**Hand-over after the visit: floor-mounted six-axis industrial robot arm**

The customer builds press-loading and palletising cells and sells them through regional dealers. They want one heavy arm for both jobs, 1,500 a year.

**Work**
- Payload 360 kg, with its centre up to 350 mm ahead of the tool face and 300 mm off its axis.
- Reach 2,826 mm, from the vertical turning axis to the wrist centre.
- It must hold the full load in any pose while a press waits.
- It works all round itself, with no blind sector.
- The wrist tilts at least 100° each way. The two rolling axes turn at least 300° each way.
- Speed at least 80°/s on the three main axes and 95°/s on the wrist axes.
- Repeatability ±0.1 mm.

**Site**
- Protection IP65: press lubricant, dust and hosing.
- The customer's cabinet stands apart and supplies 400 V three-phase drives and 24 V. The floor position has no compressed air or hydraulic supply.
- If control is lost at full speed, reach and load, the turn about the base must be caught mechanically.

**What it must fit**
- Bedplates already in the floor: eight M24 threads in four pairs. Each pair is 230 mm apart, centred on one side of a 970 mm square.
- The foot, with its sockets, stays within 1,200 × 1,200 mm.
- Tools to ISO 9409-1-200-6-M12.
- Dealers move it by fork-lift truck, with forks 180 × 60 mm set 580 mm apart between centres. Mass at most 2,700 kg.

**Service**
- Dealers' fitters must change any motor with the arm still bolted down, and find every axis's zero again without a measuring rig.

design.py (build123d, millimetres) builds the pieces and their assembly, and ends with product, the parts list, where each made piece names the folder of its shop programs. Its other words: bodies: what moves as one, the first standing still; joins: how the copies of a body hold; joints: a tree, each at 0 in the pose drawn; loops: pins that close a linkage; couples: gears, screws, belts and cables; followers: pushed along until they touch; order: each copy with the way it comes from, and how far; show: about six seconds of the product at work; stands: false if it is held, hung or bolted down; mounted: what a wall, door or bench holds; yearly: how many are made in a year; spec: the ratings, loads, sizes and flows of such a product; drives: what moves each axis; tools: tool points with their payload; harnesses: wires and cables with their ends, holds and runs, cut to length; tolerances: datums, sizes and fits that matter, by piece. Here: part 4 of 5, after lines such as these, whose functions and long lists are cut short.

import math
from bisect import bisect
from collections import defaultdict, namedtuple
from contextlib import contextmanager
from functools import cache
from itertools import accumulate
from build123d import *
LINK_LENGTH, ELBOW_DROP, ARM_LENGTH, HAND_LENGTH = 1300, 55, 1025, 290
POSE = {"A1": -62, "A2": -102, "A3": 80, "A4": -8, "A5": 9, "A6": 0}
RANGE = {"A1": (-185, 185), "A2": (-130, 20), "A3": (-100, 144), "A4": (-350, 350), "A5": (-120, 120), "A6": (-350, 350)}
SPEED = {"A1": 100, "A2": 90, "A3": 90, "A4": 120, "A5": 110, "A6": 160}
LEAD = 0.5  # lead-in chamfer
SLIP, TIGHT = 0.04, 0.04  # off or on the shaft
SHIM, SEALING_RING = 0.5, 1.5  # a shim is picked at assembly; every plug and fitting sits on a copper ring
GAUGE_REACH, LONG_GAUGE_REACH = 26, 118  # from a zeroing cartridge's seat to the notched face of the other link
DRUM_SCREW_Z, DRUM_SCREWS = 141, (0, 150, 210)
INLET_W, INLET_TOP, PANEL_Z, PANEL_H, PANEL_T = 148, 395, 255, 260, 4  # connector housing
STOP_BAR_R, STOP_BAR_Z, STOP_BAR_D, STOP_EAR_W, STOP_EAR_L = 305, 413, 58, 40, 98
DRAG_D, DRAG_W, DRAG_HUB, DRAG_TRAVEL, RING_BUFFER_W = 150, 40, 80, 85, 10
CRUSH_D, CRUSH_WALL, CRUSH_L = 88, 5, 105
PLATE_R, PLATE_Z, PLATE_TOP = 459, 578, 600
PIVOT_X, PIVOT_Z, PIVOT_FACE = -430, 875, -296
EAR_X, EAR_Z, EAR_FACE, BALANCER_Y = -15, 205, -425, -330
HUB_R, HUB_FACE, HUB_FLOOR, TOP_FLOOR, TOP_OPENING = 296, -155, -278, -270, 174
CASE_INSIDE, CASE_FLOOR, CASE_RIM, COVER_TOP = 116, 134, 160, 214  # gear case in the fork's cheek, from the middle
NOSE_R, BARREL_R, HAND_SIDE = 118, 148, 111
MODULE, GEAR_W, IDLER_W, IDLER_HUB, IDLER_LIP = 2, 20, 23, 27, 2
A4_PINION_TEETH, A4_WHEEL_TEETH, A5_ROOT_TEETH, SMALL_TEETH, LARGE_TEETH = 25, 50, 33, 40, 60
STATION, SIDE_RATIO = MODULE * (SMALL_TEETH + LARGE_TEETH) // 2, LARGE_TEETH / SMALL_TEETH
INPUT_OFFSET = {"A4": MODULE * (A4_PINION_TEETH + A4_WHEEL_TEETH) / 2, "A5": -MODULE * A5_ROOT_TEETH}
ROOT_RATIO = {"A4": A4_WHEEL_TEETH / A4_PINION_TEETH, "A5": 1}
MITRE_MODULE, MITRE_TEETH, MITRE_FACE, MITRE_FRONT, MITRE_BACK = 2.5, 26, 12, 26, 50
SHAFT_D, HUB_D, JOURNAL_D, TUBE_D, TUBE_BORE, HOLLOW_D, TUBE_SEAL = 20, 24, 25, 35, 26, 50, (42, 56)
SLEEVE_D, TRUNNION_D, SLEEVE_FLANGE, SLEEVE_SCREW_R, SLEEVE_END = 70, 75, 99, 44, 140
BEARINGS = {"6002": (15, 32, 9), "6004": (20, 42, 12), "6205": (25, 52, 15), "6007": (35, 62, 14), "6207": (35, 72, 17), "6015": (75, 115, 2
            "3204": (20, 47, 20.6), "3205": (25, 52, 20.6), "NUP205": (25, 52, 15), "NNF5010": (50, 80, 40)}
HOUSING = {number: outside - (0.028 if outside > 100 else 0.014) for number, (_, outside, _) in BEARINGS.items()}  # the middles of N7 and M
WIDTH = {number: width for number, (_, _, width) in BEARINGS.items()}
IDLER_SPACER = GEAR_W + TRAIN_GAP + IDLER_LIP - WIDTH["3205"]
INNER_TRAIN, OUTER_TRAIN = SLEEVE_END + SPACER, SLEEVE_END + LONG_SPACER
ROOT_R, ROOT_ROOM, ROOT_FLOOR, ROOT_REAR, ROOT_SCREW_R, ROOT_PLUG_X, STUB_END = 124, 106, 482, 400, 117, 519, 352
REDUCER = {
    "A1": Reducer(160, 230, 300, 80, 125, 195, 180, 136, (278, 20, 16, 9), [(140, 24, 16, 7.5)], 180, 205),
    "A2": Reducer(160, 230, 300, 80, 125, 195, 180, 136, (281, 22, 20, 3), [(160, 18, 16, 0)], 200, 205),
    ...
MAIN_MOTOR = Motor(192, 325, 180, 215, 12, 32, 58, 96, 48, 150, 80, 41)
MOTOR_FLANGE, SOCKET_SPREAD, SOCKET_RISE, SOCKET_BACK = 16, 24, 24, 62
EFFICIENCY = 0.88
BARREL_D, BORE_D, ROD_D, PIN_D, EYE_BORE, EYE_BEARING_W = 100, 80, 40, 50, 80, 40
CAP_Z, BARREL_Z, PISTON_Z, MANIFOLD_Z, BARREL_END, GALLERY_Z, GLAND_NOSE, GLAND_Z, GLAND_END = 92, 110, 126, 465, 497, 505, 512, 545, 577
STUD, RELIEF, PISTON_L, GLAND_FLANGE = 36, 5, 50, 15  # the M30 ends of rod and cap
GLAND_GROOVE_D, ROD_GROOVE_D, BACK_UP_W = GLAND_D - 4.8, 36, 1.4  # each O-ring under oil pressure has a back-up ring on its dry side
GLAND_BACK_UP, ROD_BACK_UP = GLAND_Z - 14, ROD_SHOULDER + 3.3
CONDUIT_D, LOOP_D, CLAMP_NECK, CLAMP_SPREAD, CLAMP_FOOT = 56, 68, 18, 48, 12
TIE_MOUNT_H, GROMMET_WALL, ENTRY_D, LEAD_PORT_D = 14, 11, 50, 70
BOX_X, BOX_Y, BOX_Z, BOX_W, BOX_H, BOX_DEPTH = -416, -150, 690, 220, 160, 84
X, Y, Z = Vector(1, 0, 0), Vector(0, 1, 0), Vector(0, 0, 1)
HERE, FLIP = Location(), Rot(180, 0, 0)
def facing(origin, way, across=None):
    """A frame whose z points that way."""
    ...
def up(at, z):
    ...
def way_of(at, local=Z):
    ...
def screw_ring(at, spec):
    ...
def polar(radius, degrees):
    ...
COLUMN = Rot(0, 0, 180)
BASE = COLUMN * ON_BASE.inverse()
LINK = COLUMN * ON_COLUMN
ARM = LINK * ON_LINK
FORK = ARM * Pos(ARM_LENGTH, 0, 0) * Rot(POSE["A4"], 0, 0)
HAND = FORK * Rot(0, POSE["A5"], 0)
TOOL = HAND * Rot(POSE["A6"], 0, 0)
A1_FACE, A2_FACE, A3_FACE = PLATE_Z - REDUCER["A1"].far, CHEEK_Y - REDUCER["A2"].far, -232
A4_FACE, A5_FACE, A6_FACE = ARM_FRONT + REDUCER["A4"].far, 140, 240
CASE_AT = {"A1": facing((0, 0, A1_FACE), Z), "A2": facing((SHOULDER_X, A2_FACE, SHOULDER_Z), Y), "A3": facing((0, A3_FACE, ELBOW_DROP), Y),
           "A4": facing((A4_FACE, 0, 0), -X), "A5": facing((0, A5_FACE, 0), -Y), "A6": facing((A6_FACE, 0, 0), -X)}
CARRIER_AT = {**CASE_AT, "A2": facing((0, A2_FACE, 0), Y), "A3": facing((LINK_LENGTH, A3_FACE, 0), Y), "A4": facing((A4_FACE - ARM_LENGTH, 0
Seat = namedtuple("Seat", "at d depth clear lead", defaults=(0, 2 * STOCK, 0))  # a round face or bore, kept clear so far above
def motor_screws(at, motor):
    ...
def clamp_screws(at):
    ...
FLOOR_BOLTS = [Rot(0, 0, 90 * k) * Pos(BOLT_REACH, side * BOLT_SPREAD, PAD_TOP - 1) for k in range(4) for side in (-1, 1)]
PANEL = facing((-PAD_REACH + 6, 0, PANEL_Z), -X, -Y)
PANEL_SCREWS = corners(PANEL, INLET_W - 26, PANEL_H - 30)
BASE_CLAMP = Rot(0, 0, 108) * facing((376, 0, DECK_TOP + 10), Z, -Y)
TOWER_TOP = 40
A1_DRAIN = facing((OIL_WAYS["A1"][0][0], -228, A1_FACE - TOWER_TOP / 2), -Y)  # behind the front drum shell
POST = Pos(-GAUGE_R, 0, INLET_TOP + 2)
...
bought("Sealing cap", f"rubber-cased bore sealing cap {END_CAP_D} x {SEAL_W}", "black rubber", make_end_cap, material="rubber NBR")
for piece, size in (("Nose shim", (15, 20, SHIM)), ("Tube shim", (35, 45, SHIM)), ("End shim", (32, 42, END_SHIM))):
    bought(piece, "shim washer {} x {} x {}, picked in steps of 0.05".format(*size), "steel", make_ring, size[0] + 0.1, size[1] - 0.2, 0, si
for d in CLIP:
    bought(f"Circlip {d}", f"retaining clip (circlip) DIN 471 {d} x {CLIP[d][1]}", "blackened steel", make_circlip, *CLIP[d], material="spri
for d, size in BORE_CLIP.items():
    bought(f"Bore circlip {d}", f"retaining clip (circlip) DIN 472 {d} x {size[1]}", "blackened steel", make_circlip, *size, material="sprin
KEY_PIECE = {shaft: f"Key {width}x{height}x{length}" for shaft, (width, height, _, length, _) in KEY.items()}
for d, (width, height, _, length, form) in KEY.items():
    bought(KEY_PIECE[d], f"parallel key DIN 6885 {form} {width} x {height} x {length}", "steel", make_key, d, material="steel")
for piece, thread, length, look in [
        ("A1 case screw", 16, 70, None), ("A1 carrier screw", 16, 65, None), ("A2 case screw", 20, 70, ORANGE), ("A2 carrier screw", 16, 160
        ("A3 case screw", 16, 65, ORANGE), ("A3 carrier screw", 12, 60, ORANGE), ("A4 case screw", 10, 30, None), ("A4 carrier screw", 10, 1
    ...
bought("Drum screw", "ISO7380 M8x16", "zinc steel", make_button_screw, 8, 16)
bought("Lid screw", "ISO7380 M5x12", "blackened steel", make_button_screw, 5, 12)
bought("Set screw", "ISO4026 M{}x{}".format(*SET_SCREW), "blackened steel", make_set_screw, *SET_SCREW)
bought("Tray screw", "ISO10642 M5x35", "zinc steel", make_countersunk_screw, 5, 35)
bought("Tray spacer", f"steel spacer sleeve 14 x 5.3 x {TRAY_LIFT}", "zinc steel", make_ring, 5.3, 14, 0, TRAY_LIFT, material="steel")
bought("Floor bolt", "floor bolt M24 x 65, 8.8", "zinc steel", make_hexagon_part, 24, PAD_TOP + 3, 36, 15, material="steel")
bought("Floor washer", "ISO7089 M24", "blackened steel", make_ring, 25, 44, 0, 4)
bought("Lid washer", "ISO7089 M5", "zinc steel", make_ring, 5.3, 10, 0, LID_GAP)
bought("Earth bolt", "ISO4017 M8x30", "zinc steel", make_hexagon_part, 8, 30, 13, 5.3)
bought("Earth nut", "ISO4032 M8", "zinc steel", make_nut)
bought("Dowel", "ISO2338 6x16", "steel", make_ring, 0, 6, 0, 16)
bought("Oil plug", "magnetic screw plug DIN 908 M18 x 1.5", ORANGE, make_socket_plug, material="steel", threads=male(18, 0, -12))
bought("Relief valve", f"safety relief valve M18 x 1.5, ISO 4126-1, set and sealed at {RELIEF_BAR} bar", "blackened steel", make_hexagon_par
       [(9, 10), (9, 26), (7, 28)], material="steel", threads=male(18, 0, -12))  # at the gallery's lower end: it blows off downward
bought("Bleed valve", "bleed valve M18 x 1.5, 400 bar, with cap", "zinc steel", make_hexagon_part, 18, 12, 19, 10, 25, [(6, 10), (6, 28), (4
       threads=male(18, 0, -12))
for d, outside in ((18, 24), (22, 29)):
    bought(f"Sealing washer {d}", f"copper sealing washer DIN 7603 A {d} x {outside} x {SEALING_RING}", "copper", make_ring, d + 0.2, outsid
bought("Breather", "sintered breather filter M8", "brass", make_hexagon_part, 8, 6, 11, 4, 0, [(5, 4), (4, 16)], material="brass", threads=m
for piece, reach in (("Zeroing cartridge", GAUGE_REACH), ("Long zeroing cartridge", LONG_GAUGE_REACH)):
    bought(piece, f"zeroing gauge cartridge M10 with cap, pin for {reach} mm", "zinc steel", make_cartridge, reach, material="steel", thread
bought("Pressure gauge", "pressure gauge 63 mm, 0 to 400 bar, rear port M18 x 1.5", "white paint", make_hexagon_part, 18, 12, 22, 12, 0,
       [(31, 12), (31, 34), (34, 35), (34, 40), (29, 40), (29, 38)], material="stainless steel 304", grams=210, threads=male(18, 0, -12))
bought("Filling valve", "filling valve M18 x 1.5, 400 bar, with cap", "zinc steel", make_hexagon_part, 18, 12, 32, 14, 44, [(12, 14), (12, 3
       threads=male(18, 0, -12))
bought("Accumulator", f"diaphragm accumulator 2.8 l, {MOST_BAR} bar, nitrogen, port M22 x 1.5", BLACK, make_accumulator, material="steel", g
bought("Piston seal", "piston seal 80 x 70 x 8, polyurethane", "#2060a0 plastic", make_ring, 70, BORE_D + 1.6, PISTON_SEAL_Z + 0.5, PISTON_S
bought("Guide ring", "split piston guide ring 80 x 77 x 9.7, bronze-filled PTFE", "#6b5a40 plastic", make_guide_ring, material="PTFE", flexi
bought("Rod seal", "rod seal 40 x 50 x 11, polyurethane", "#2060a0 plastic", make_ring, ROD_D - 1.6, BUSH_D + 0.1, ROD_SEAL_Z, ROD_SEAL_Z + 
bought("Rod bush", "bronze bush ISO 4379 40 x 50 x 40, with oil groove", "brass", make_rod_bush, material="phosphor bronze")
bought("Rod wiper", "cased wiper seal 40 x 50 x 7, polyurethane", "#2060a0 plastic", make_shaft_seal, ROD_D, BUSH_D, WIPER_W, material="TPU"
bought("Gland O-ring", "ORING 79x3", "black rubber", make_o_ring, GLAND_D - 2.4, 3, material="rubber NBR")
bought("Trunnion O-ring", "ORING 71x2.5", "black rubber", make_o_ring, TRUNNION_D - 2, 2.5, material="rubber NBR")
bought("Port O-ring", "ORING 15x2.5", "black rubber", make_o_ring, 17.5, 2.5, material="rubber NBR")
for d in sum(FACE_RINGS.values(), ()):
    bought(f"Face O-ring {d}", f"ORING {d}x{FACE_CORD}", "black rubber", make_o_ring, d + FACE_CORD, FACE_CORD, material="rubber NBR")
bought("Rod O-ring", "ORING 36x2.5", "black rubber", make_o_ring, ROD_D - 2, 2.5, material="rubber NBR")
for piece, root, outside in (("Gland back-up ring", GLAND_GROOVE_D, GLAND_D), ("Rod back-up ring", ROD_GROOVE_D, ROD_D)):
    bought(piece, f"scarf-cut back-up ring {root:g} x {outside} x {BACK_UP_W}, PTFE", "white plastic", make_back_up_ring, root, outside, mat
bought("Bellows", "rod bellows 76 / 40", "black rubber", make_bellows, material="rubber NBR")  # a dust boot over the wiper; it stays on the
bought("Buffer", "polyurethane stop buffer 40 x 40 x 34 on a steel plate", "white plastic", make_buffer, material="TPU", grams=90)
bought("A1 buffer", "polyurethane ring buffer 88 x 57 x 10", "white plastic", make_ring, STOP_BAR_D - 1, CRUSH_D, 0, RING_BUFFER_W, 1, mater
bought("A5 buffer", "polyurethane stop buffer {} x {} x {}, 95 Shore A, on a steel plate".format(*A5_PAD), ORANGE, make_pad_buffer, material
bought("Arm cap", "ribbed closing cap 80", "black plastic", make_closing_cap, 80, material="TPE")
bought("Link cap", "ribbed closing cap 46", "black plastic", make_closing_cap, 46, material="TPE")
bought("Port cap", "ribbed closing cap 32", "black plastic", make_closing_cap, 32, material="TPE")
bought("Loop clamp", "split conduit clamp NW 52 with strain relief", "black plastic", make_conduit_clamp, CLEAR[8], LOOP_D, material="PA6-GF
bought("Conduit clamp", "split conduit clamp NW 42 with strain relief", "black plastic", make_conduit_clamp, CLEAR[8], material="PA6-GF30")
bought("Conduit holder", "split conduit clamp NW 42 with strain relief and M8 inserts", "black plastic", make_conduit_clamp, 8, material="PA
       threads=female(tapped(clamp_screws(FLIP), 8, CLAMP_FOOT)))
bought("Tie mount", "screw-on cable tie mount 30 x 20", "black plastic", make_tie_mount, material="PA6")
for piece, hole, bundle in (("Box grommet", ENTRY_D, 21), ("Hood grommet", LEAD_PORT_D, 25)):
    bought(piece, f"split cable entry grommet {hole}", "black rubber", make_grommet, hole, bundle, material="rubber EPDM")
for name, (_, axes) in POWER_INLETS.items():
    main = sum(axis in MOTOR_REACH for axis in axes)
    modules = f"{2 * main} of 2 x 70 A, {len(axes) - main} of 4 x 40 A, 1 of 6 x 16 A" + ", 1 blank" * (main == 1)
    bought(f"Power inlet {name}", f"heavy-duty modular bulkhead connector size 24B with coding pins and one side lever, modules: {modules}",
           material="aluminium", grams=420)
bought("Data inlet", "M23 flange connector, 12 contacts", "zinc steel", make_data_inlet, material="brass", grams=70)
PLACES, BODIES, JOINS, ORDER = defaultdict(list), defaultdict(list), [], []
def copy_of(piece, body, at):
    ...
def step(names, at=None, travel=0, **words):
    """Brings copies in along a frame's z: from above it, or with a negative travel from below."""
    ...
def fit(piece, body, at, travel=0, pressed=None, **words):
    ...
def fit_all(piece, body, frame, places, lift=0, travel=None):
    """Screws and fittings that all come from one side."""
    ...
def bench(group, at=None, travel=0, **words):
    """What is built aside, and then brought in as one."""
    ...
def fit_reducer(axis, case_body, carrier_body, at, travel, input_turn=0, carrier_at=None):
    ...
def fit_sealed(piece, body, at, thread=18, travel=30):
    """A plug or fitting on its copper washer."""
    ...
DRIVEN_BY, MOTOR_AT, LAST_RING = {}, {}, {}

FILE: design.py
@contextmanager
def motor_bench(axis, kind, body, rotor_body, at, rotor_turn=0, travel=0, **words):
    """A motor goes in with whatever is put on its shaft here."""
    m, MOTOR_AT[axis] = MOTORS[kind], at
    with bench(f"{axis} motor", at, travel, **words):
        parts = [copy_of(f"{kind} {part}", body, at) for part in ("housing", "stator", "brake", "resolver")]
        rotor = copy_of(f"{kind} rotor", rotor_body, at * Rot(0, 0, rotor_turn))
        step([*parts, rotor, *[copy_of(f"{kind} bearing", body, up(at, z)) for z in (2, m.length - 58)]])
        fit(f"{kind} O-ring", body, up(at, -5), -70)
        yield
    fit_all(f"{kind} screw", body, at, motor_screws(HERE, m), MOTOR_FLANGE, m.length + 25)
    DRIVEN_BY[axis] = (parts[0], parts[1], rotor, m)


def fit_motor(axis, kind, body, rotor_body, at, travel=80):
    with motor_bench(axis, kind, body, rotor_body, at, travel=travel):
        pass


def fit_set_screw(body, hub, hole):
    fit("Set screw", body, hub * facing((SPLINE_D[SHAFT_D] / 2 + SET_SCREW[1], 0, hole.at.position.Z), X), 15)


def fit_bearing(number, at, travel, inner_body, outer_body, shaft=None, housing=None):
    rings = [copy_of(f"Bearing {number} {half} ring", body, at) for half, body in (("inner", inner_body), ("outer", outer_body))]
    step(rings, at, travel)
    JOINS.extend([name, seat, "press"] for name, seat in zip(rings, (shaft, housing)) if seat)
    LAST_RING[inner_body] = rings[0]


def fit_key(shaft, index, body, at, along=0):
    d, z = TURNED[shaft].keys[index]
    fit(KEY_PIECE[d], body, at * key_seat(d, z), pressed=f"{shaft}-1", path=[way_of(at, X * 8), *[way_of(at) * along] * bool(along)])


def fit_clip(shaft, index, body, at, travel):
    d, z = TURNED[shaft].clips[index]
    fit(f"Circlip {d}", body, up(at, z), travel)


def fit_bevel(shaft, body, at, travel=40):
    if keyed := TURNED[shaft].keys:
        fit_key(shaft, 0, body, at)
    gear = fit(f"Bevel gear {SHAFT_D if keyed else TUBE_D}", body, at, -travel, pressed=f"{shaft}-1")
    fit_clip(shaft, 0, body, at, 30 - travel)
    return gear


def fit_cartridge(sleeve_piece, shaft, number, fixed, turning, at, shaft_turn=0):
    """A bevel gear on its shaft, in two bearings and a sleeve; the shim under the sleeve's flange sets the mesh."""
    line = at * Rot(0, 0, shaft_turn)
    with bench(shaft, at, 190):
        housing = fit(sleeve_piece, fixed, at)
        fit("Sleeve shim", fixed, up(at, CASE_FLOOR), -100)
        if shaft == "Tilt tube":  # back to back, they part the tilting housing's oil from the gear case's
            for seat in (up(at, MITRE_BACK + WIDTH[number] + 5), up(at, SLEEVE_END - WIDTH[number] - 5) * FLIP):
                fit("Shaft seal 42x56", fixed, seat, -30, pressed=housing)
        fit_bearing(number, up(at, MITRE_BACK), -20, turning, fixed, f"{shaft}-1", housing)
        fit(shaft, turning, line, 130)
        fit_bearing(number, up(at, SLEEVE_END - WIDTH[number]), 80, turning, fixed, f"{shaft}-1", housing)
        if shaft == "Tilt tube":
            fit("Trunnion O-ring", fixed, up(at, TRUNNION_RING), -110)
            fit("Shaft seal 20x26", turning, up(at, SHAFT_NOSE + 1), -10, pressed=f"{shaft}-1")
            fit("Needle bearing", turning, up(at, TILT_NEEDLE), 30, pressed=f"{shaft}-1")
        gear = fit_bevel(shaft, turning, line)
        if shaft == "A6 bevel shaft":
            fit_clip(shaft, 1, turning, line, 60)
    fit_all("Sleeve screw", fixed, at, sleeve_screws(HERE), SLEEVE_END, 80)
    return gear


def fit_gear(gear, shaft, body, at, z, spacer):
    """A spacer, the key if it has one, and the gear on a shaft's end."""
    fit(spacer, body, up(at, z - TURNED[spacer].outside[0][1]), 70)
    if TURNED[shaft].keys:
        fit_key(shaft, -1, body, at, 70)
    return fit(gear, body, up(at, z), 60, pressed=f"{shaft}-1")


def fit_idler(piece, body, on_body, pin, at):
    number = GEARS[piece][1]
    with bench(body, at, 60):
        gear = fit(piece, body, up(at, -IDLER_LIP))
        fit_bearing(number, at, 30, on_body, body, f"{pin}-1", gear)
        fit(f"Bore circlip {BEARINGS[number][1]}", body, up(at, WIDTH[number]), 10)
    return gear


def fit_clamp(body, at, piece="Conduit clamp"):
    fit(piece, body, at, 30)
    fit_all("Clamp screw", body, at, clamp_screws(HERE), CLAMP_FOOT)


def fit_tie_mount(body, at):
    fit("Tie mount", body, at, 20)
    fit("Lid screw", body, up(at, 3), 30)


def fit_buffers(body, frame, seats):
    for at in seats:
        fit("Buffer", body, frame * at, 30)
        fit("Buffer screw", body, frame * up(at, 12), 50)


GEAR = {}
HALF_TOOTH = Rot(0, 0, 180 / LARGE_TEETH)

# ---- base, on a stand that leaves its underside open
fit("Base frame", "base", BASE)
fit_clamp("base", BASE * BASE_CLAMP, "Loop clamp")
fit_sealed("Oil plug", "base", BASE * A1_DRAIN)
for end in (HERE, FLIP):  # held in line until the bar is through
    for piece, z in (("Crush tube", -STOP_EAR), ("A1 buffer", CRUSH_L - STOP_EAR)):
        step([copy_of(piece, "base", BASE * up(STOP_BAR * end, z))], BASE, 110)
step([copy_of("Drag stop", "drag stop", BASE * STOP_BAR)], BASE, 160)
fit("Stop bar", "base", BASE * STOP_BAR, 2 * STOP_BAR_END + 5, pressed="Base frame-1")
JOINS += [[f"A1 buffer-{k}", "Stop bar-1", "press"] for k in (1, 2)]
fit_all("Tray spacer", "base", BASE, TRAY_FEET, travel=30)
fit("Cable tray", "base", BASE, 40)
fit_all("Tray screw", "base", BASE, TRAY_SCREWS)
with bench("panel", BASE * PANEL, 60):
    fit("Connector panel", "base", BASE * PANEL)
    for name, (seat, _) in POWER_INLETS.items():
        fit(f"Power inlet {name}", "base", BASE * PANEL * up(seat, PANEL_T), 40)
    fit("Data inlet", "base", BASE * PANEL * up(DATA_INLET, PANEL_T), 40)
    fit_all("Inlet screw", "base", BASE * PANEL, INLET_SCREWS, PANEL_T + 5, 40)
    fit("Earth bolt", "base", BASE * PANEL * EARTH_STUD * FLIP, 40)
    fit("Earth nut", "base", BASE * PANEL * up(EARTH_STUD, PANEL_T), 40)
fit_all("Panel screw", "base", BASE, PANEL_SCREWS, PANEL_T)

# ---- A1
with bench("column", COLUMN, 200):
    fit("Rotating column", "column", COLUMN)
    fit("Pivot pin", "column", COLUMN * PIVOT, -460, pressed="Rotating column-1")  # into the bare casting, whose boss stands on a ring anvil
    fit_reducer("A1", "column", "base", COLUMN * CASE_AT["A1"], -200, -90, BASE * CARRIER_AT["A1"])
    fit_all("A1 case screw", "column", COLUMN, [at * FLIP for at in screw_ring(up(CASE_AT["A1"], REDUCER["A1"].near), REDUCER["A1"].case_ring)])
    fit_clamp("column", COLUMN * LOOP_CLAMP, "Loop clamp")
fit_all("A1 carrier screw", "base", BASE, [at * FLIP for at in screw_ring(CARRIER_AT["A1"], REDUCER["A1"].carrier_rings[0])], TOWER_TOP)
fit_motor("A1", "Main motor", "column", "A1 input", COLUMN * A1_MOTOR, travel=480)
for seat in COLUMN_PLUGS:
    fit_sealed("Oil plug", "column", COLUMN * seat)
fit("Zeroing cartridge", "column", COLUMN * A1_GAUGE, 30)
fit_buffers("column", COLUMN, A2_BUFFER_SEATS)
fit_tie_mount("column", COLUMN * COLUMN_TIE)
fit("Earth screw", "column", COLUMN * COLUMN_EARTH, 20)
fit("Hood grommet", "column", COLUMN * LEAD_PORT, 30)
fit("Resolver box", "column", COLUMN * BOX, 120)
fit_all("Panel screw", "column", COLUMN, BOX_SCREWS, BOX_FLOOR, 100)
fit("Box grommet", "column", COLUMN * BOX * BOX_ENTRY, 30)
fit("Resolver board", "column", COLUMN * BOX * Pos(BOARD_X, 0, BOARD_LIFT), 80)
fit_all("Board screw", "column", COLUMN * BOX, BOARD_SCREWS, BOARD_T, 80)

# ---- A2
with bench("link arm", COLUMN * SHOULDER, 120):
    fit("Link arm", "link", LINK)
    fit_reducer("A2", "column", "link", COLUMN * CASE_AT["A2"], 130, 180, LINK * CARRIER_AT["A2"])
    fit_all("A2 carrier screw", "link", LINK, screw_ring(CARRIER_AT["A2"], REDUCER["A2"].carrier_rings[0]), REDUCER["A2"].deep, 190)
    fit("Link cap", "link", LINK * LINK_CAP, 30, pressed="Link arm-1")
    fit("Long zeroing cartridge", "link", LINK * A2_GAUGE, LONG_GAUGE_REACH + 5)
    for seat in HUB_PLUGS:
        fit_sealed("Oil plug", "link", LINK * seat, travel=180)
fit_all("A2 case screw", "column", COLUMN, CHEEK_SCREWS)
fit_all("A2 case screw", "column", COLUMN, HOOD_SCREWS, travel=420)  # straight through the window
fit_motor("A2", "Main motor", "column", "A2 input", COLUMN * A2_MOTOR, travel=340)

# ---- A3
with bench("arm", ARM * ELBOW, -80):
    fit("Arm", "arm", ARM)
    fit_reducer("A3", "arm", "link", ARM * CASE_AT["A3"], -320, 180, LINK * CARRIER_AT["A3"])
    fit_all("A3 case screw", "arm", ARM, [at * FLIP for at in screw_ring(up(CASE_AT["A3"], REDUCER["A3"].near), REDUCER["A3"].case_ring)])
    fit_buffers("arm", ARM, A3_BUFFER_SEATS)
    fit_clamp("arm", ARM * ARM_CLAMP)
    for seat in ARM_TIES:
        fit_tie_mount("arm", ARM * seat)
    for seat in (ARM_PLUG, *A3_PLUGS):
        fit_sealed("Oil plug", "arm", ARM * seat)
    fit("Zeroing cartridge", "arm", ARM * A3_GAUGE, 30)
fit_all("A3 carrier screw", "link", LINK, [at * FLIP for at in screw_ring(CARRIER_AT["A3"], REDUCER["A3"].carrier_rings[0])], A3_FACE - TOP_FLOOR, 240)

# ---- wrist
A5_LINE, A6_LINE = (FORK * facing((-k * STATION, 0, 0), -X, Z) for k in (3, 2))
TILT, IDLERS, A6_CROSS, A5_CROSS = (FORK * at for at in STATIONS)
ROOT = ARM * ARM_AXIS
PINION_TURN = {axis: -POSE["A4"] * ratio for axis, ratio in ROOT_RATIO.items()}

# Three oil baths, each with a filler and a drain: root and A4 reducer; bevel room and gear case; tilting housing.
# Root, seal carrier and cover go on with flange sealant
with bench("wrist", ROOT, 270):
    fit("Wrist fork", "fork", FORK)
    for seat in A5_BUFFER_SEATS:
        fit("A5 buffer", "fork", FORK * seat, 20)
        fit_all("A5 buffer screw", "fork", FORK * seat, A5_PAD_SCREWS, A5_PAD_PLATE, 40)
    with bench("A6 input shaft", A6_LINE, 260):
        fit("A6 input shaft", "A6 line", A6_LINE)
        fit_clip("A6 input shaft", 3, "A6 line", A6_LINE, -110)
        GEAR["A6 line"] = fit_bevel("A6 input shaft", "A6 line", A6_LINE, 110)
        fit("Nose shim", "A6 line", up(A6_LINE, PILOT_Z), -12)
        fit_bearing("6002", up(A6_LINE, PILOT_Z - WIDTH["6002"]), -12, "A6 line", "fork", "A6 input shaft-1", "Wrist fork-1")
    with bench("A5 input tube", A5_LINE, 380):
        fit("A5 input tube", "A5 tube", A5_LINE)
        fit("Shaft seal 20x26", "A5 tube", up(A6_LINE, A6_NEEDLE + NEEDLE_W + 1), -30, pressed="A5 input tube-1")
        fit("Needle bearing", "A5 tube", up(A6_LINE, A6_NEEDLE), -20, pressed="A5 input tube-1")
        GEAR["A5 tube bevel"] = fit_bevel("A5 input tube", "A5 tube", A5_LINE)
        fit("Tube shim", "A5 tube", up(A5_LINE, TUBE_BEARING - SHIM), 210)
        fit_bearing("6207", up(A5_LINE, TUBE_BEARING), 210, "A5 tube", "fork", "A5 input tube-1", "Wrist fork-1")
        fit("Tube shim", "A5 tube", up(A5_LINE, TUBE_BEARING + WIDTH["6207"]), 190)
        fit_clip("A5 input tube", 1, "A5 tube", A5_LINE, 190)
    fit_clip("A6 input shaft", 2, "A6 line", A6_LINE, 80)
    fit_reducer("A4", "arm", "fork", ARM * CASE_AT["A4"], 300, -90 - POSE["A4"], FORK * CARRIER_AT["A4"])
    fit_all("A4 carrier screw", "fork", FORK, screw_ring(CARRIER_AT["A4"], REDUCER["A4"].carrier_rings[0]), REDUCER["A4"].deep, 130)
    GEAR["A4 input"] = fit("A4 input gear", "A4 input", up(A5_LINE, A5_APEX - A4_WHEEL - GEAR_W), 190, pressed="A4 reducer input-1")
    fit("Circlip 50", "A4 input", up(A5_LINE, A5_APEX - A4_WHEEL), 170)
    fit_clip("A5 input tube", 2, "A5 tube", A5_LINE, 170)
    GEAR["A5 tube"] = fit("A5 root gear", "A5 tube", up(A5_LINE, TUBE_WHEEL), 170, pressed="A5 input tube-1")
    fit_clip("A5 input tube", 3, "A5 tube", A5_LINE, 150)
    with bench("wrist root", ROOT, -200):
        fit("Wrist root", "arm", ARM)
        fit("Tail needle bearing", "arm", up(ROOT, ROOT_FLOOR - TAIL_NEEDLE[2] - 2 * LEAD), 80, pressed="Wrist root-1")
        for axis, pinion, wheel, spacer in (("A4", "Pinion", A4_WHEEL, "Long spacer"), ("A5", "A5 pinion", A5_WHEEL, "Spacer")):
            line, shaft, body = ARM * PINION_AXES[axis] * Rot(0, 0, PINION_TURN[axis]), f"{axis} pinion shaft", f"{axis} pinion"
            fit_bearing("6205", up(line, PINION_BEARING), -30, body, "arm", f"{shaft}-1", "Wrist root-1")
            fit(shaft, body, line, 190)
            fit_bearing("NUP205", up(line, ROOT_FLOOR - WIDTH["NUP205"]), 80, body, "arm", f"{shaft}-1", "Wrist root-1")
            GEAR[body] = fit_gear(pinion, shaft, body, line, wheel, spacer)
            fit_clip(shaft, 1, body, line, 40)
            fit_clip(shaft, 0, body, line, -70)
            fit("Shaft seal 25x52", "arm", up(line, ROOT_REAR + 1 + SEAL_W) * FLIP, 70, pressed="Wrist root-1")
        for seat in ROOT_DOWELS:
            fit("Dowel", "arm", ARM * up(seat, -9), 20, pressed="Wrist root-1")
    fit_all("Wrist root screw", "arm", ARM, ROOT_SCREWS)
    fit_bearing("6004", up(ROOT, A6_BEARING), -80, "A6 line", "arm", "A6 input shaft-1", "Wrist root-1")
    fit_clip("A6 input shaft", 1, "A6 line", A6_LINE, 70)
    fit("End shim", "arm", up(ROOT, A6_BEARING - END_SHIM), -70)
    with bench("seal carrier", ROOT, -70):
        fit("Seal carrier", "arm", seat := up(ROOT, ROOT_REAR) * FLIP)
        fit("Shaft seal 20x35", "arm", up(seat, CARRIER_T - SEAL_W - LEAD), 20, pressed="Seal carrier-1")
    fit_all("Sleeve screw", "arm", seat, CARRIER_SCREWS, CARRIER_T)
    with bench("hand", FORK * NOSE, 320):
        fit("Tilting housing", "hand", HAND)
        fit_bearing("6015", up(TILT, TILT_BEARING), 40, "fork", "hand", housing="Tilting housing-1")
        fit("Shaft seal 75x115", "hand", up(TILT, HAND_SIDE - TILT_SEAL_W), 30, pressed="Tilting housing-1")
        GEAR["A6 input"] = fit_cartridge("Bevel sleeve", "A6 bevel shaft", "6205", "hand", "A6 input", HAND * NOSE, 90 - POSE["A5"])
        fit_reducer("A6", "hand", "flange", HAND * CASE_AT["A6"], -110, POSE["A5"] - 90)
        fit_all("Wrist case screw", "hand", HAND, [at * FLIP for at in screw_ring(up(CASE_AT["A6"], REDUCER["A6"].near), REDUCER["A6"].case_ring)])
        fit("Tool flange", "flange", TOOL * NOSE, 30)
        fit_all("Tool flange screw", "flange", TOOL * NOSE, FLANGE_SCREWS, -16, 70)
        fit_reducer("A5", "hand", "fork", HAND * CASE_AT["A5"], -80, POSE["A5"] + 180 / LARGE_TEETH, FORK * CARRIER_AT["A5"])
        fit_all("Wrist case screw", "hand", HAND, [at * FLIP for at in screw_ring(up(CASE_AT["A5"], REDUCER["A5"].near), REDUCER["A5"].case_ring)])
        fit("Zeroing cartridge", "hand", HAND * A6_GAUGE, 30)
        for seat in HAND_PLUGS:
            fit_sealed("Oil plug", "hand", HAND * seat)
    # the trunnion is the hand's one pilot: the A5 carrier finds its place by it, and only then is screwed fast
    GEAR["tilt tube bevel"] = fit_cartridge("Trunnion", "Tilt tube", "6007", "fork", "tilt tube", TILT)
    JOINS.append(["Trunnion-1", "Wrist fork-1", "press"])  # a transition fit; its four screws hold it
    fit_all("A5 carrier screw", "fork", FORK, A5_SCREWS, -11, 70)
    fit_all("Zeroing cartridge", "fork", FORK, (A4_GAUGE, A5_GAUGE), travel=30)
    for seat in FORK_PLUGS:
        fit_sealed("Oil plug", "fork", FORK * seat)
    GEAR["A6 cross bevel"] = fit_cartridge("Bevel sleeve", "A6 cross shaft", "NUP205", "fork", "A6 cross", A6_CROSS)
    GEAR["A5 cross bevel"] = fit_cartridge("Bevel sleeve", "A5 cross shaft", "NUP205", "fork", "A5 cross", A5_CROSS)
    fit("Idler pin", "fork", IDLERS, 60)
    fit_all("Sleeve screw", "fork", IDLERS, IDLER_SCREWS, SLEEVE_END, 80)
    # inner train: A6
    GEAR["A6 cross"] = fit_gear("Shaft gear", "A6 cross shaft", "A6 cross", A6_CROSS, INNER_TRAIN, "Spacer")
    GEAR["A6 idler"] = fit_idler("A6 idler gear", "A6 idler", "fork", "Idler pin", up(IDLERS, INNER_TRAIN) * HALF_TOOTH)
    GEAR["tilt tube"] = fit_gear("Tube gear", "Tilt tube", "tilt tube", TILT, INNER_TRAIN, "Tube spacer")
    fit_clip("Tilt tube", 1, "tilt tube", TILT, 20)
    # outer train: A5
    GEAR["A5 cross"] = fit_gear("Shaft gear", "A5 cross shaft", "A5 cross", A5_CROSS, OUTER_TRAIN, "Long spacer")
    fit_clip("A5 cross shaft", 1, "A5 cross", A5_CROSS, 20)
    for piece, body, carrier, pin, line in (("Idler gear", "A5 first idler", "A6 cross", "A6 cross shaft", A6_CROSS * HALF_TOOTH),
                                            ("Small idler gear", "A5 second idler", "fork", "Idler pin", IDLERS)):
        fit("Idler spacer", carrier, up(line, OUTER_BEARING[pin] - IDLER_SPACER), 40)
        GEAR[body] = fit_idler(piece, body, carrier, pin, up(line, OUTER_BEARING[pin]))
        fit_clip(pin, -1, carrier, line, 20)
    with bench("tilt shaft", TILT, 300):
        fit("Tilt shaft", "A5 input", TILT * HALF_TOOTH)
        fit_clip("Tilt shaft", 0, "A5 input", TILT * HALF_TOOTH, 30)
        fit_key("Tilt shaft", 0, "A5 input", TILT * HALF_TOOTH)
        GEAR["A5 input"] = fit("A5 input gear", "A5 input", up(TILT, OUTER_TRAIN) * HALF_TOOTH, 30, pressed="Tilt shaft-1")
        fit_clip("Tilt shaft", 1, "A5 input", TILT * HALF_TOOTH, 20)
    fit("Tilt shaft screw", "A5 input", up(TILT, TILT_SHAFT_TIP - TILT_SCREW_GRIP) * FLIP, 125)
    fit("Sealing cap", "fork", FORK * up(CARRIER_AT["A5"], 7), -70, pressed="A5 reducer carrier-1")
    fit("A5 plate", "fork", FORK * FORK_PLATE, 20)
    fit_all("Lid screw", "fork", FORK, PLATE_SCREWS, 5)
    step([copy_of("Wrist cover", "fork", FORK)], TILT, 50)
    fit_all("Cover screw", "fork", FORK, COVER_SCREWS, 18, 60)
for seat in screw_ring(ARM * up(CASE_AT["A4"], REDUCER["A4"].near), REDUCER["A4"].case_ring):
    fit("A4 case screw", "arm", seat * FLIP, path=[way_of(ROOT) * 30.5, way_of(seat, X) * 80])
for seat, port in zip(ROOT_PLUGS, ROOT_PORTS):
    fit_sealed("Oil plug", "arm", ARM * seat, travel=60)
    fit("Port cap", "arm", ARM * port, 30, pressed="Arm-1")

# ---- drive shafts and the motors on the arm; each shaft is fixed on its motor at the bench, and goes in and comes out with it.
# Its front end lies in sight behind the arm's hand hole, where it is lifted onto its spline while the motor is turned, with its brake released
JOINTED = {}
for axis, offset in INPUT_OFFSET.items():
    rise = offset - WRIST_MOTORS[axis].position.Z
    along, tooth = Vector(math.sqrt(JOINT_SPAN ** 2 - rise ** 2), 0, rise) / JOINT_SPAN, way_of(PINION_AXES[axis] * Rot(0, 0, PINION_TURN[axis]), X)
    rear, front = Vector(JOINT_REAR, 0, offset - rise), Vector(JOINT_FRONT, 0, offset)
    line = JOINTED[axis] = ARM * facing(front + X * (PLUNGE - SLIP) - along * JOINT_SPAN, along, along.cross(Y)) * Rot(0, 0, PINION_TURN[axis])
    path, rear_cup = [way_of(ARM, move) for move in (X * -36, Z * math.copysign(8, offset), along * -750)], ARM * facing(rear, -X, tooth)
    with motor_bench(axis, "Wrist motor", "arm", f"{axis} rotor", ARM * WRIST_MOTORS[axis], -90 - PINION_TURN[axis], path=path):
        GEAR[f"{axis} cup"] = copy_of("Tripod cup", f"{axis} pinion", ARM * facing(front, X, tooth))
        GEAR[f"{axis} shaft"] = copy_of("Tripod shaft", f"{axis} shaft", line)
        GEAR[f"{axis} rotor"] = copy_of("Tripod cup", f"{axis} rotor", rear_cup)
        step([*(GEAR[f"{axis} {part}"] for part in ("cup", "shaft", "rotor")), *(copy_of("Tripod boot", f"{axis} shaft", line * end) for end in SHAFT_ENDS)], ROOT, 40)
        fit_set_screw(f"{axis} rotor", rear_cup, CUP_SCREW)
with motor_bench("A6", "Wrist motor", "arm", "A6 line", ARM * WRIST_MOTORS["A6"], -90 - POSE["A4"], 780):
    line = ROOT * Rot(0, 0, POSE["A4"])
    with bench("A6 drive shaft", ROOT, 40):
        fit("A6 drive shaft", "A6 line", line)
        for end, travel in zip(DRIVE_SHAFT, (-40, 40)):
            fit("Coupling", "A6 line", up(line, end - COUPLING_L / 2), travel, pressed="A6 drive shaft-1")
    fit_set_screw("A6 line", PLACES["Coupling"][0], *COUPLING.cuts)
fit_motor("A3", "Main motor", "arm", "A3 input", ARM * A3_MOTOR)
fit("Arm cap", "arm", ARM * ARM_CAP, 30, pressed="Arm-1")

# ---- counterbalance
REAR_PIN, FRONT_PIN = (COLUMN * Pos(PIVOT_X, BALANCER_Y, PIVOT_Z)).position, (LINK * Pos(EAR_X, BALANCER_Y, EAR_Z)).position
OUTWARD, STROKE_WAY = way_of(COLUMN * PIVOT), (FRONT_PIN - REAR_PIN).normalized()
CYLINDER = facing(REAR_PIN, STROKE_WAY, OUTWARD)
ROD = up(CYLINDER, PIN_REACH - round(PIN_REACH))
REAR_EYE, FRONT_EYE = facing(REAR_PIN, OUTWARD, STROKE_WAY), facing(FRONT_PIN, OUTWARD, -STROKE_WAY)
SWING = -13  # it slides onto the pivot pin with its rod eye under the ear, and is then swung up into it
with bench("counterbalance", REAR_EYE, 220, turn={"at": REAR_PIN, "axis": OUTWARD, "angle": SWING}):
    fit("Cylinder barrel", "cylinder", CYLINDER)
    # The cap is vented and tacked with its own eye screwed tight and square to the manifold; the two then stay a pair
    JOINS.append([fit("Cylinder cap", "cylinder", CYLINDER, -30), "Cylinder barrel-1", "weld"])  # MAG, all round; both bores are honed afterwards
    JOINS.append([fit("Manifold", "cylinder", CYLINDER, 30), "Cylinder barrel-1", "weld"])
    with bench("piston", CYLINDER, 440):
        fit("Piston rod", "rod", ROD)
        fit("Rod O-ring", "rod", up(ROD, ROD_BACK_UP + BACK_UP_W + 1.7), -50)
        step([copy_of("Rod back-up ring", "rod", up(ROD, ROD_BACK_UP))], in_place="opened")
        fit("Piston", "rod", ROD, -55)
        fit("Piston seal", "rod", ROD, -40)
        for z in GUIDE_RINGS:  # sprung open into their grooves
            step([copy_of("Guide ring", "rod", up(ROD, z))], in_place="opened")
    with bench("gland", CYLINDER, 200):
        fit("Gland", "cylinder", CYLINDER)
        fit("Rod seal", "cylinder", CYLINDER, -60, pressed="Gland-1")
        fit("Rod bush", "cylinder", up(CYLINDER, GLAND_NOSE), -50, pressed="Gland-1")
        fit("Rod wiper", "cylinder", up(CYLINDER, GLAND_END) * FLIP, -20, pressed="Gland-1")
        fit("Gland O-ring", "cylinder", up(CYLINDER, GLAND_BACK_UP - 2), -40)
        step([copy_of("Gland back-up ring", "cylinder", up(CYLINDER, GLAND_BACK_UP))], in_place="opened")
    fit_all("Gland screw", "cylinder", CYLINDER, GLAND_SCREWS, GLAND_FLANGE)
    fit("Bellows", "cylinder", up(CYLINDER, GLAND_Z + 22), 130, pressed="Gland-1")
    for piece, body, on_body, eye, travel in (("Rod eye", "rod", "link", FRONT_EYE, 40), ("Cylinder eye", "cylinder", "column", REAR_EYE, -40)):
        step([copy_of(piece, body, eye)], CYLINDER, travel)
        fit_bearing("NNF5010", up(eye, -EYE_BEARING_W / 2), 60, on_body, body, housing=f"{piece}-1")
    fit("Breather", "cylinder", CYLINDER * BREATHER, 10)
    for piece, port in (("Bleed valve", GALLERY_ENDS[0]), ("Relief valve", GALLERY_ENDS[1]), ("Pressure gauge", GAUGE_PORT), ("Filling valve", FILLING_PORT)):
        fit_sealed(piece, "cylinder", CYLINDER * port)
fit("Pivot cap", "column", up(REAR_EYE, EYE_BEARING_W / 2), 30)
fit("Pivot screw", "column", up(REAR_EYE, EYE_BEARING_W / 2 + 12), 60)
fit("Ear pin", "link", LINK * EAR, 180)
fit_all("Ear screw", "link", LINK, EAR_SCREWS, 7, 40)
fit_clamp("column", COLUMN * PLATE_CLAMP)  # clamp and accumulators would stand in the way of the swing
for port in ACCUMULATOR_PORTS:
    fit_sealed("Accumulator", "cylinder", CYLINDER * port, 22, 20)

# ---- once the cable set is in: its holders, the covers, then the floor
for seat, out in zip(LINK_CLAMPS, (-320, 260)):  # shut round the conduit outside the link arm, and slid in along it
    fit("Conduit holder", "link", LINK * seat, path=[way_of(LINK, move) for move in (Y * 12, X * out, Y * -200)])
    fit_all("Holder screw", "link", LINK, clamp_screws(seat * FLIP), 22)
fit("Lid gasket", "column", COLUMN * up(BOX, BOX_DEPTH), 30)
fit_all("Lid washer", "column", COLUMN * BOX, LID_SCREWS, travel=20)
fit("Resolver box lid", "column", COLUMN * up(BOX, BOX_DEPTH + LID_GAP), 30)
fit_all("Lid screw", "column", COLUMN * BOX, LID_SCREWS, LID_GAP + LID_T)
with bench("rear drum shell", BASE * on_drum(180, 0), 480):
    fit("Rear drum shell", "base", BASE)
    for angle in (90, 270):
        step([copy_of("Drum strap", "base", BASE * Rot(0, 0, angle))], BASE * on_drum(angle, 0), -30)
    for seat in seam_screws(180):
        fit("Lid screw", "base", BASE * on_drum(*seat), 20)
step([copy_of("Front drum shell", "base", BASE)], BASE * on_drum(0, 0), 480)
for seat in seam_screws(0):
    fit("Lid screw", "base", BASE * on_drum(*seat), 20)
for angle in DRUM_SCREWS:
    fit("Drum screw", "base", BASE * on_drum(angle, DRUM_SCREW_Z), 30)
fit("Zeroing post", "base", BASE * POST, 40)
for seat in FLOOR_BOLTS:
    for piece, lift in (("Floor washer", 0), ("Floor bolt", 4)):
        fit(piece, "base", BASE * up(seat, lift), path=[Z * 120, way_of(BASE * seat, X * 500)])


# ================================================================ tolerances
def pilots(cuts):
    """Bores that locate a reducer, motor or sleeve; bearing seats are drawn at the middle of their band."""
    return [{"at": up(c.at, -c.depth / 2).position, "d": c.d, "size": "JS7" if c.d % 1 else "H8"} for c in cuts if isinstance(c, Seat) and c.lead]


def wrist_bores(cuts, zone):
    """Each with its size, and the diameter of the zone in which its axis lies."""
    bores = [c for c in cuts if (c.lead and c.at is not FORK_PLATE if isinstance(c, Seat) else c.kind in ("bore", "ream"))]
    return [{"at": up(c.at, -c.depth / 2).position, "d": c.d, "size": "JS6" if c.d == TAIL_SEAT else "JS7" if c.d % 1 else "H7",
             "position": CIRCLED if c.d in CIRCLED_BORES else zone(way_of(c.at))} for c in bores]


TOLERANCES = {piece: {"general": "ISO 2768-mK", "features": pilots(cuts())} for piece, cuts in (
    ("Base frame", base_cuts), ("Rotating column", column_cuts), ("Link arm", link_cuts), ("Arm", arm_cuts))}
# The bores of a spur train are cut in one set-up, so that their centres hold 0.03, or 0.05 in the long fork. With the float and run-out of two sleeves
# that is 0.12 at worst, and a mesh keeps 0.01 to 0.19 of play. The tilting housing's two A5 bores are finished in one holding
ONE_SETUP, TWO_SETUPS, IN_FORK, IN_LINE = 0.03, 0.05, 0.05, 0.02
CIRCLED, CIRCLED_BORES = 0.07, (2 * REDUCER["A4"].carrier, 2 * REDUCER["A6"].body)  # pilots too wide for a boring head
TOLERANCES |= {piece: {"general": "ISO 2768-mK", "datums": datums, "features": wrist_bores(cuts(), zone)} for piece, cuts, datums, zone in (
    ("Wrist root", root_cuts, [(ROOT_FRONT, 0, ROOT_SCREW_R), *(up(at, -5).position for at in ROOT_DOWELS)], lambda way: ONE_SETUP if way.X > 0.9 else TWO_SETUPS),
    ("Wrist fork", fork_cuts, [(0, -CASE_FLOOR, SLEEVE_SCREW_R), *(up(at, CASE_FLOOR - 8).position for at in STATIONS[::3])], lambda way: IN_FORK),
    ("Tilting housing", hand_cuts, [(0, A5_FACE - REDUCER["A5"].far, BARREL_R - 3), (0, 70, REDUCER["A5"].body), (SLEEVE_END - 30, 0, SLEEVE_D / 2)],
     lambda way: IN_LINE if abs(way.Y) > 0.9 else TWO_SETUPS))}
GROUND = (NOSE_SEAT, SEAT, JOURNAL, TAIL_TRACK, TUBE_SEAT, TUBE_TRACK, SLEEVE_SEAT, TRUNNION_SEAT, TRUNNION_TRACK, MITRE_SEAT, GEAR_SEAT, STOP_BAR_D - SLIP, STOP_BAR_D + 2 * TIGHT)
GROUND_BORES = (NEEDLE_SEAT, HOUSING["6205"], HOUSING["6007"])
TOLERANCES |= {piece: {"features": seats + [{"at": [0, 0, z - 8], "d": d, "size": "JS6", "position": IN_LINE} for d, z in spec.inside if d in GROUND_BORES]}
               for piece, spec in TURNED.items() if (seats := [{"at": [0, 0, z - 8], "d": d, "size": "js6"} for d, z in spec.outside if d in GROUND])}
TOLERANCES["Tool flange"] = {"features": [{"at": [0, 0, HAND_LENGTH - 5], "d": FLANGE_RECESS, "size": "H7"}]}


# ================================================================ joints
def hinge(name, on, moves, at, axis=Z, **words):
    return {"name": name, "type": "hinge", "on": on, "moves": moves, "at": at.position, "axis": way_of(at, axis), **words}


def spinning(body, on, at):
    return hinge(body, on, body, at)


def mesh(follows, drive, ratio, follower=None, driver=None):
    return {"follows": follows, "drive": drive, "ratio": ratio, "between": [GEAR[follower or follows], GEAR[driver or drive]]}


LINKS = ["base", "column", "link", "arm", "fork", "hand", "flange"]
AXES = {"A1": (COLUMN, Z), "A2": (LINK, Y), "A3": (LINK * Pos(LINK_LENGTH, 0, 0), Y), "A4": (FORK, X), "A5": (HAND, Y), "A6": (HAND, X)}
JOINTS = [hinge(name, LINKS[k], LINKS[k + 1], at, axis, range=[end - POSE[name] for end in RANGE[name]]) for k, (name, (at, axis)) in enumerate(AXES.items())]
# The wrist is a differential: A4 drags the A5 pinion and its motor round, and A5 drags the A6 input.
DRAGGED = {"A5 pinion": ("arm", ARM * up(PINION_AXES["A5"], ROOT_BACK), LAST_RING["A5 pinion"]), "A5 rotor": ("arm", MOTOR_AT["A5"] * FLIP, "Wrist motor bearing-3"),
           "A5 shaft": ("arm", JOINTED["A5"], "Tripod boot-3"), "A6 input": ("hand", up(HAND * NOSE, SLEEVE_END), LAST_RING["A6 input"])}
for body, (link, line, race) in DRAGGED.items():
    next(members for members in BODIES.values() if race in members).remove(race)
    BODIES[f"{body} drag"], JOINS[:] = [race], [join for join in JOINS if race not in join]
    JOINTS += [spinning(f"{body} drag", link, line), spinning(body, f"{body} drag", line)]
JOINTS += [
    spinning("A1 input", "column", COLUMN * CASE_AT["A1"]), spinning("A2 input", "column", COLUMN * CASE_AT["A2"]), spinning("A3 input", "arm", ARM * CASE_AT["A3"]),
    spinning("A4 input", "arm", up(ROOT, ROOT_FRONT)), spinning("A4 pinion", "arm", ARM * up(PINION_AXES["A4"], ROOT_BACK)),
    spinning("A4 rotor", "arm", MOTOR_AT["A4"] * FLIP), spinning("A4 shaft", "arm", JOINTED["A4"]),
    spinning("A5 input", "fork", TILT), spinning("A5 second idler", "fork", IDLERS),
    spinning("A5 first idler", "fork", A6_CROSS), spinning("A5 cross", "fork", A5_CROSS),
    spinning("A5 tube", "fork", A5_LINE), spinning("tilt tube", "fork", TILT), spinning("A6 idler", "fork", IDLERS),
    spinning("A6 cross", "fork", A6_CROSS), spinning("A6 line", "fork", A6_LINE),  # tube and line have their rear bearings in the arm
    hinge("cylinder", "column", "cylinder", REAR_EYE),
    {"name": "rod", "type": "slide", "on": "cylinder", "moves": "rod", "at": up(CYLINDER, GLAND_Z).position, "axis": STROKE_WAY, "range": [-4, 331]},
    {"name": "drag stop", "type": "slide", "on": "base", "moves": "drag stop", "at": (BASE * STOP_BAR).position, "axis": way_of(BASE * STOP_BAR),
     "range": [-DRAG_TRAVEL, DRAG_TRAVEL]}]
FOLLOWERS = [{"joint": "drag stop", "between": ["Drag stop-1", "Rotating column-1"], "pushed": True}]
LOOPS = [{"between": ["rod", "link"], "at": FRONT_PIN, "axis": OUTWARD}]
COUPLES = [{"follows": f"{axis} input", "drive": axis, "ratio": r.ratio, "unit": True,
            "between": [f"{axis} reducer input-1", f"{axis} reducer {'case' if axis == 'A5' else 'carrier'}-1"]} for axis, r in REDUCER.items()]
COUPLES += [
    mesh("A4 pinion", "A4 input", -ROOT_RATIO["A4"]), mesh("A4 shaft", "A4 pinion", 1, driver="A4 cup"), mesh("A4 rotor", "A4 shaft", 1),
    mesh("A5 second idler", "A5 input", -SIDE_RATIO), mesh("A5 first idler", "A5 second idler", -1 / SIDE_RATIO), mesh("A5 cross", "A5 first idler", -SIDE_RATIO),
    mesh("A5 tube", "A5 cross", -1, "A5 tube bevel", "A5 cross bevel"), mesh("A5 pinion", "A5 tube", ROOT_RATIO["A5"]),
    mesh("A5 shaft", "A5 pinion", 1, driver="A5 cup"), mesh("A5 rotor", "A5 shaft", 1),
    mesh("A5 pinion drag", "A4", -ROOT_RATIO["A5"], "A5 pinion", "A5 tube"), mesh("A5 shaft drag", "A5 pinion drag", 1, "A5 shaft", "A5 cup"),
    mesh("A5 rotor drag", "A5 shaft drag", 1, "A5 rotor", "A5 shaft"),
    mesh("tilt tube", "A6 input", -1, "tilt tube bevel"), mesh("A6 idler", "tilt tube", -1 / SIDE_RATIO), mesh("A6 cross", "A6 idler", -SIDE_RATIO),
    mesh("A6 line", "A6 cross", -1, driver="A6 cross bevel"), mesh("A6 input drag", "A5", -1, "A6 input", "tilt tube bevel")]

def drive(axis):
    _, stator, rotor, m = DRIVEN_BY[axis]
    gain = EFFICIENCY * REDUCER[axis].ratio * ROOT_RATIO.get(axis, 1) * (SIDE_RATIO if axis == "A5" else 1)
    coupled = {"with": "A4"} if axis in ("A5", "A6") else {}  # the A6 motor turns with A5 as well
    return {"joint": axis, "by": [stator, rotor], "rated": round(m.rated * gain), "peak": round(m.peak * gain), "speed": SPEED[axis], "brake": True, **coupled}


# ================================================================ wiring
# The drives, the brake outputs and the two-channel stop circuit stand in the control cabinet; a stop takes the torque off and lets the brakes close.
# Rail                             source                           load
# 3 x 400 V, 27 A, 85 for 2 s      one inverter each, X30 and X32   A1, A2, A3 motors, 1.8 N m/A: 4 x 10 mm2, M40
# 3 x 400 V, 11.5 A, 35 for 2 s    one inverter each, X30 and X32   A4, A5, A6 motors, 1.75 N m/A: 4 x 2.5 mm2, M23
# 24 V, 1.2 or 0.8 A               brake outputs, X30 and X32       six spring-applied brakes: a pair in each motor cable
# 24 V, 0.35 A                     cabinet, Data inlet              Resolver board (J7), fused at 0.5 A, with its RS-485 pair
# 7 V at 8 kHz, and 3.3 V          Resolver board                   six resolvers, each on a driver of its own, and six Pt1000: J1 to J6, four pairs each, M17
RESOLVER_PINS = ["EXC{}_A", "SIN{}_A", "COS{}_A", "TEMP{}", "SCREEN", "EXC{}_B", "SIN{}_B", "COS{}_B", "GND"]
DATA_PINS, DATA_COLOURS = ["+24V", "BUS_A", "SCREEN", "GND", "BUS_B"], ["white", "green", "black", "brown", "yellow"]
PAIR_COLOURS = ["white", "green", "grey", "blue", "black", "brown", "yellow", "pink", "red"]  # DIN 47100; pins n and n + 5 share a pair, and 5 takes the drain wire
ARM_BUNDLE_D, COLUMN_BUNDLE_D = (35, 35, 27), 31


def held(name, at, conduit=CONDUIT_D, **words):
    return {"by": name, "at": up(at, CLAMP_NECK + conduit / 2).position, "along": way_of(at, X), **words}


def tied(name, at, bundle):
    return {"tie": name, "at": up(at, TIE_MOUNT_H + bundle / 2).position, "along": way_of(at, X)}


def breakout(frame, at, along):
    return {"at": (frame * Pos(*at)).position, "along": way_of(frame, Vector(along).normalized())}


def led(frame, *points):
    return [(frame * Pos(*point)).position for point in points]


def round_drum(frame, *points):
    return led(frame, *((*polar(radius, angle), z) for radius, angle, z in points))


ON_PANEL = BASE * PANEL
ENDS = {**{name: {"on": "Connector panel-1", "drawn": f"Power inlet {name}-1", "by": "heavy-duty 18", "amps": 40, "keyed": "by coding pins",
                  "at": (ON_PANEL * up(at, -22)).position, "out": -way_of(ON_PANEL)} for name, (at, _) in POWER_INLETS.items()},
        "X31": {"on": "Connector panel-1", "drawn": "Data inlet-1", "by": "M23 12", "at": (ON_PANEL * up(DATA_INLET, -16)).position, "out": -way_of(ON_PANEL)},
        "base earth": {"on": "Earth bolt-1", "by": "ring M8", "at": (ON_PANEL * EARTH_STUD).position, "out": way_of(ON_PANEL, -Y), "row": -way_of(ON_PANEL)},
        "column earth": {"on": "Earth screw-1", "by": "ring M8", "at": (COLUMN * COLUMN_EARTH).position, "out": way_of(COLUMN, Vector(*polar(1, -45))), "row": Z},
        "J7": {"board": "Resolver board-1", "ref": "J7"}}
CABLES = [{"kind": "2x2x0.25 + 1x0.25 screened twisted-pair robot cable", "d": 6.2, "from": "X31", "to": "J7",
           "cores": [[name, str(k + 1), str(k + 1), DATA_COLOURS[k], 0.35 if name in ("+24V", "GND") else 0.05] for k, name in enumerate(DATA_PINS)]}]
for n, axis in enumerate(AXES):
    housing, _, _, m = DRIVEN_BY[axis]
    size, across, power_plug, amps, brake_amps = (10, 17.5, "M40 6", 27, 1.2) if m is MAIN_MOTOR else (2.5, 11, "M23 6", 11.5, 0.8)
    for name, plug, mouth in zip(("power", "resolver"), (power_plug, "M17 9"), motor_sockets(m)):
        ENDS[f"{axis} {name}"] = {"on": housing, "by": plug, "at": (MOTOR_AT[axis] * mouth).position, "out": way_of(MOTOR_AT[axis] * mouth),
                                  "keyed": "by its label"}
    ENDS[f"J{n + 1}"] = {"board": "Resolver board-1", "ref": f"J{n + 1}", "keyed": "by its label"}
    inlet, first = next((name, 6 * axes.index(axis)) for name, (_, axes) in POWER_INLETS.items() if axis in axes)
    cores = [(f"{axis}_U", "brown", amps), (f"{axis}_V", "black", amps), ("PE", "green-yellow", 0), (f"{axis}_BRAKE", "white 0.75 mm2", brake_amps),
             (f"{axis}_BRAKE_RETURN", "blue 0.75 mm2", brake_amps), (f"{axis}_W", "grey", amps)]
    CABLES += [{"kind": f"4x{size} + 2x0.75 screened robot cable 600 V", "d": across, "from": inlet, "to": f"{axis} power",
                "cores": [[name, str(first + k + 1), str(k + 1), colour, load] for k, (name, colour, load) in enumerate(cores)]},
               {"kind": "4x2x0.25 + 1x0.25 screened twisted-pair robot cable", "d": 6.8, "from": f"J{n + 1}", "to": f"{axis} resolver",
                "cores": [[name.format(n + 1), str(k + 1), str(k + 1), PAIR_COLOURS[k], 0.06] for k, name in enumerate(RESOLVER_PINS)]}]

HOLDS = {"inlet": breakout(BASE, (*polar(350, 142), 195), (0.6, 1, -0.2)),
         "base": held("Loop clamp-1", BASE * BASE_CLAMP, LOOP_D), "loop": held("Loop clamp-2", COLUMN * LOOP_CLAMP, LOOP_D),
         "slot": breakout(COLUMN, (*polar(RISER_R - 6, RISER_ANGLE - 2), PLATE_TOP), (*polar(1, RISER_ANGLE + 100), 0.9)),
         "riser": breakout(COLUMN, (-150, -372, 652), (1, -0.35, 0)),
         "box": {"by": "Box grommet-1", "at": (COLUMN * BOX * BOX_ENTRY).position, "along": way_of(COLUMN * BOX * BOX_ENTRY)},
         "dome": tied("Tie mount-1", COLUMN * COLUMN_TIE, COLUMN_BUNDLE_D),
         "hood": {"by": "Hood grommet-1", "at": (COLUMN * LEAD_PORT).position, "along": way_of(COLUMN * LEAD_PORT)},
         "plate": held("Conduit clamp-2", COLUMN * PLATE_CLAMP), "shoulder": held("Conduit holder-1", LINK * LOWER_CLAMP, after="Conduit holder-1"),
         "elbow": held("Conduit holder-2", LINK * UPPER_CLAMP, after="Conduit holder-2"), "arm": held("Conduit clamp-1", ARM * ARM_CLAMP),
         **{f"tie {k + 1}": tied(f"Tie mount-{k + 2}", ARM * at, ARM_BUNDLE_D[k]) for k, at in enumerate(ARM_TIES)}}
LEADS = {"A1": ("dome", 345, 370), "A2": ("hood", 465, 510), "A3": ("tie 2", 370, 330), "A4": ("tie 3", 380, 335), "A5": ("tie 3", 370, 420), "A6": ("tie 3", 295, 320)}
RUNS = [
    {"via": ["X30", 320, "inlet", 222, "base"], "cover": "braid"}, {"via": ["X32", 365, "inlet"], "cover": "braid"}, ["X31", 355, "inlet"], ["base earth", 410, "inlet"],
    # the loop that rolls round the tower inside the drum
    {"via": ["base", 2360, *round_drum(BASE, (360, 80, 165), (350, 45, 160), (355, 10, 160), (365, -22, 165), (380, -48, 230), (388, -55, 345), (398, -48, 460),
                                      (398, -22, 520), (398, 10, 526), (398, 40, 526), (388, 70, 526)), "loop"], "cover": "conduit 52"},
    {"via": ["loop", 400, *round_drum(COLUMN, (392, 203, 532)), "slot", 185, "riser"], "cover": "braid"}, ["riser", 255, "column earth"],
    {"via": ["riser", 385, *led(COLUMN, (-380, -365, 675)), "box"], "cover": "braid"}, *[["box", 120 + 5 * abs(k - 4), f"J{k}"] for k in range(1, 8)],
    {"via": ["slot", 230, "dome", 390, *led(COLUMN, (120, -215, 725)), "hood"], "cover": "braid"},
    # under the counterbalance, up through the link arm, and over the elbow
    {"via": ["riser", 163, "plate", 1105, *led(COLUMN, (300, -385, 660), (490, -360, 750), (555, -335, 1000)), "shoulder", 778, "elbow", 900,
             *led(LINK, (1200, -370, 0), (1380, -385, -50), (1520, -335, -170), (1530, -190, -245)), "arm"], "cover": "conduit 42"},
    {"via": ["arm", 245, "tie 1", 185, "tie 2", 240, "tie 3"], "cover": "ties"},
    *[[hold, length, f"{axis} {name}"] for axis, (hold, *lengths) in LEADS.items() for name, length in zip(("power", "resolver"), lengths)]]
HARNESSES = [{"name": "Cable set", "after": "Accumulator-2", "ends": ENDS, "holds": HOLDS, "runs": RUNS, "cables": CABLES,
              "wires": [["PE", "base earth.1", "column earth.1", "10 mm2 green-yellow flex"]]}]


def copies(piece):
    shape = SHAPES[piece]()
    return [at * shape for at in PLACES[piece]]


if __name__ == "__main__":
    assembly = Compound(children=[
        *copies("Base frame"),  # Base frame
        *copies("Rotating column"),  # Rotating column
        *copies("Link arm"),  # Link arm
        *copies("Arm"),  # Arm
        *copies("Wrist root"),  # Wrist root
        *copies("Wrist fork"),  # Wrist fork
        *copies("Wrist cover"),  # Wrist cover
        *copies("Tilting housing"),  # Tilting housing
        *copies("Resolver box"),  # Resolver box
        *copies("Resolver box lid"),  # Resolver box lid
        *copies("Resolver board"),  # Resolver board
        *copies("Lid gasket"),  # Lid gasket
        *copies("Front drum shell"),  # Front drum shell
        *copies("Rear drum shell"),  # Rear drum shell
        *copies("Drum strap"),  # Drum strap
        *copies("Connector panel"),  # Connector panel
        *copies("Cable tray"),  # Cable tray
        *copies("Sleeve shim"),  # Sleeve shim
        *copies("Coupling"),  # Coupling
        *copies("Manifold"),  # Manifold
        *copies("Cylinder eye"),  # Cylinder eye
        *copies("Rod eye"),  # Rod eye
        *copies("Shaft gear"),  # Shaft gear
        *copies("Tube gear"),  # Tube gear
        *copies("A5 input gear"),  # A5 input gear
        *copies("A4 input gear"),  # A4 input gear
        *copies("Pinion"),  # Pinion
        *copies("A5 pinion"),  # A5 pinion
        *copies("A5 root gear"),  # A5 root gear
        *copies("Idler gear"),  # Idler gear
        *copies("Small idler gear"),  # Small idler gear
        *copies("A6 idler gear"),  # A6 idler gear
        *copies("A5 cross shaft"),  # A5 cross shaft
        *copies("A6 cross shaft"),  # A6 cross shaft
        *copies("A6 bevel shaft"),  # A6 bevel shaft
        *copies("A4 pinion shaft"),  # A4 pinion shaft
        *copies("A5 pinion shaft"),  # A5 pinion shaft
        *copies("Tilt shaft"),  # Tilt shaft
        *copies("Tilt tube"),  # Tilt tube
        *copies("A5 input tube"),  # A5 input tube
        *copies("A6 input shaft"),  # A6 input shaft
        *copies("A6 drive shaft"),  # A6 drive shaft
        *copies("Crush tube"),  # Crush tube
        *copies("Idler pin"),  # Idler pin
        *copies("Trunnion"),  # Trunnion
        *copies("Bevel sleeve"),  # Bevel sleeve
        *copies("Seal carrier"),  # Seal carrier
        *copies("Spacer"),  # Spacer
        *copies("Long spacer"),  # Long spacer
        *copies("Idler spacer"),  # Idler spacer
        *copies("Tube spacer"),  # Tube spacer
        *copies("Piston"),  # Piston
        *copies("Tool flange"),  # Tool flange
        *copies("Pivot pin"),  # Pivot pin
        *copies("Ear pin"),  # Ear pin
        *copies("Stop bar"),  # Stop bar
        *copies("Pivot cap"),  # Pivot cap
        *copies("Gland"),  # Gland
        *copies("Drag stop"),  # Drag stop
        *copies("Zeroing post"),  # Zeroing post
        *copies("A5 plate"),  # A5 plate
        *copies("Cylinder barrel"),  # Cylinder barrel
        *copies("Cylinder cap"),  # Cylinder cap
        *copies("Piston rod"),  # Piston rod
        *copies("Main motor housing"),  # Main motor housing
        *copies("Main motor stator"),  # Main motor stator
        *copies("Main motor rotor"),  # Main motor rotor
        *copies("Main motor brake"),  # Main motor brake
        *copies("Main motor resolver"),  # Main motor resolver
        *copies("Main motor bearing"),  # Main motor bearing
        *copies("Main motor O-ring"),  # Main motor O-ring
        *copies("Wrist motor housing"),  # Wrist motor housing
        *copies("Wrist motor stator"),  # Wrist motor stator
        *copies("Wrist motor rotor"),  # Wrist motor rotor
        *copies("Wrist motor brake"),  # Wrist motor brake
        *copies("Wrist motor resolver"),  # Wrist motor resolver
        *copies("Wrist motor bearing"),  # Wrist motor bearing
        *copies("Wrist motor O-ring"),  # Wrist motor O-ring
        *copies("A1 reducer case"),  # A1 reducer case
        *copies("A1 reducer carrier"),  # A1 reducer carrier
        *copies("A1 reducer input"),  # A1 reducer input
        *copies("A1 main bearing"),  # A1 main bearing
        *copies("A1 output seal"),  # A1 output seal
        *copies("A1 case O-ring"),  # A1 case O-ring
        *copies("A2 reducer case"),  # A2 reducer case
        *copies("A2 reducer carrier"),  # A2 reducer carrier
        *copies("A2 reducer input"),  # A2 reducer input
        *copies("A2 main bearing"),  # A2 main bearing
        *copies("A2 output seal"),  # A2 output seal
        *copies("A2 case O-ring"),  # A2 case O-ring
        *copies("A3 reducer case"),  # A3 reducer case
        *copies("A3 reducer carrier"),  # A3 reducer carrier
        *copies("A3 reducer input"),  # A3 reducer input
        *copies("A3 main bearing"),  # A3 main bearing
        *copies("A3 output seal"),  # A3 output seal
        *copies("A3 case O-ring"),  # A3 case O-ring
        *copies("A4 reducer case"),  # A4 reducer case
        *copies("A4 reducer carrier"),  # A4 reducer carrier
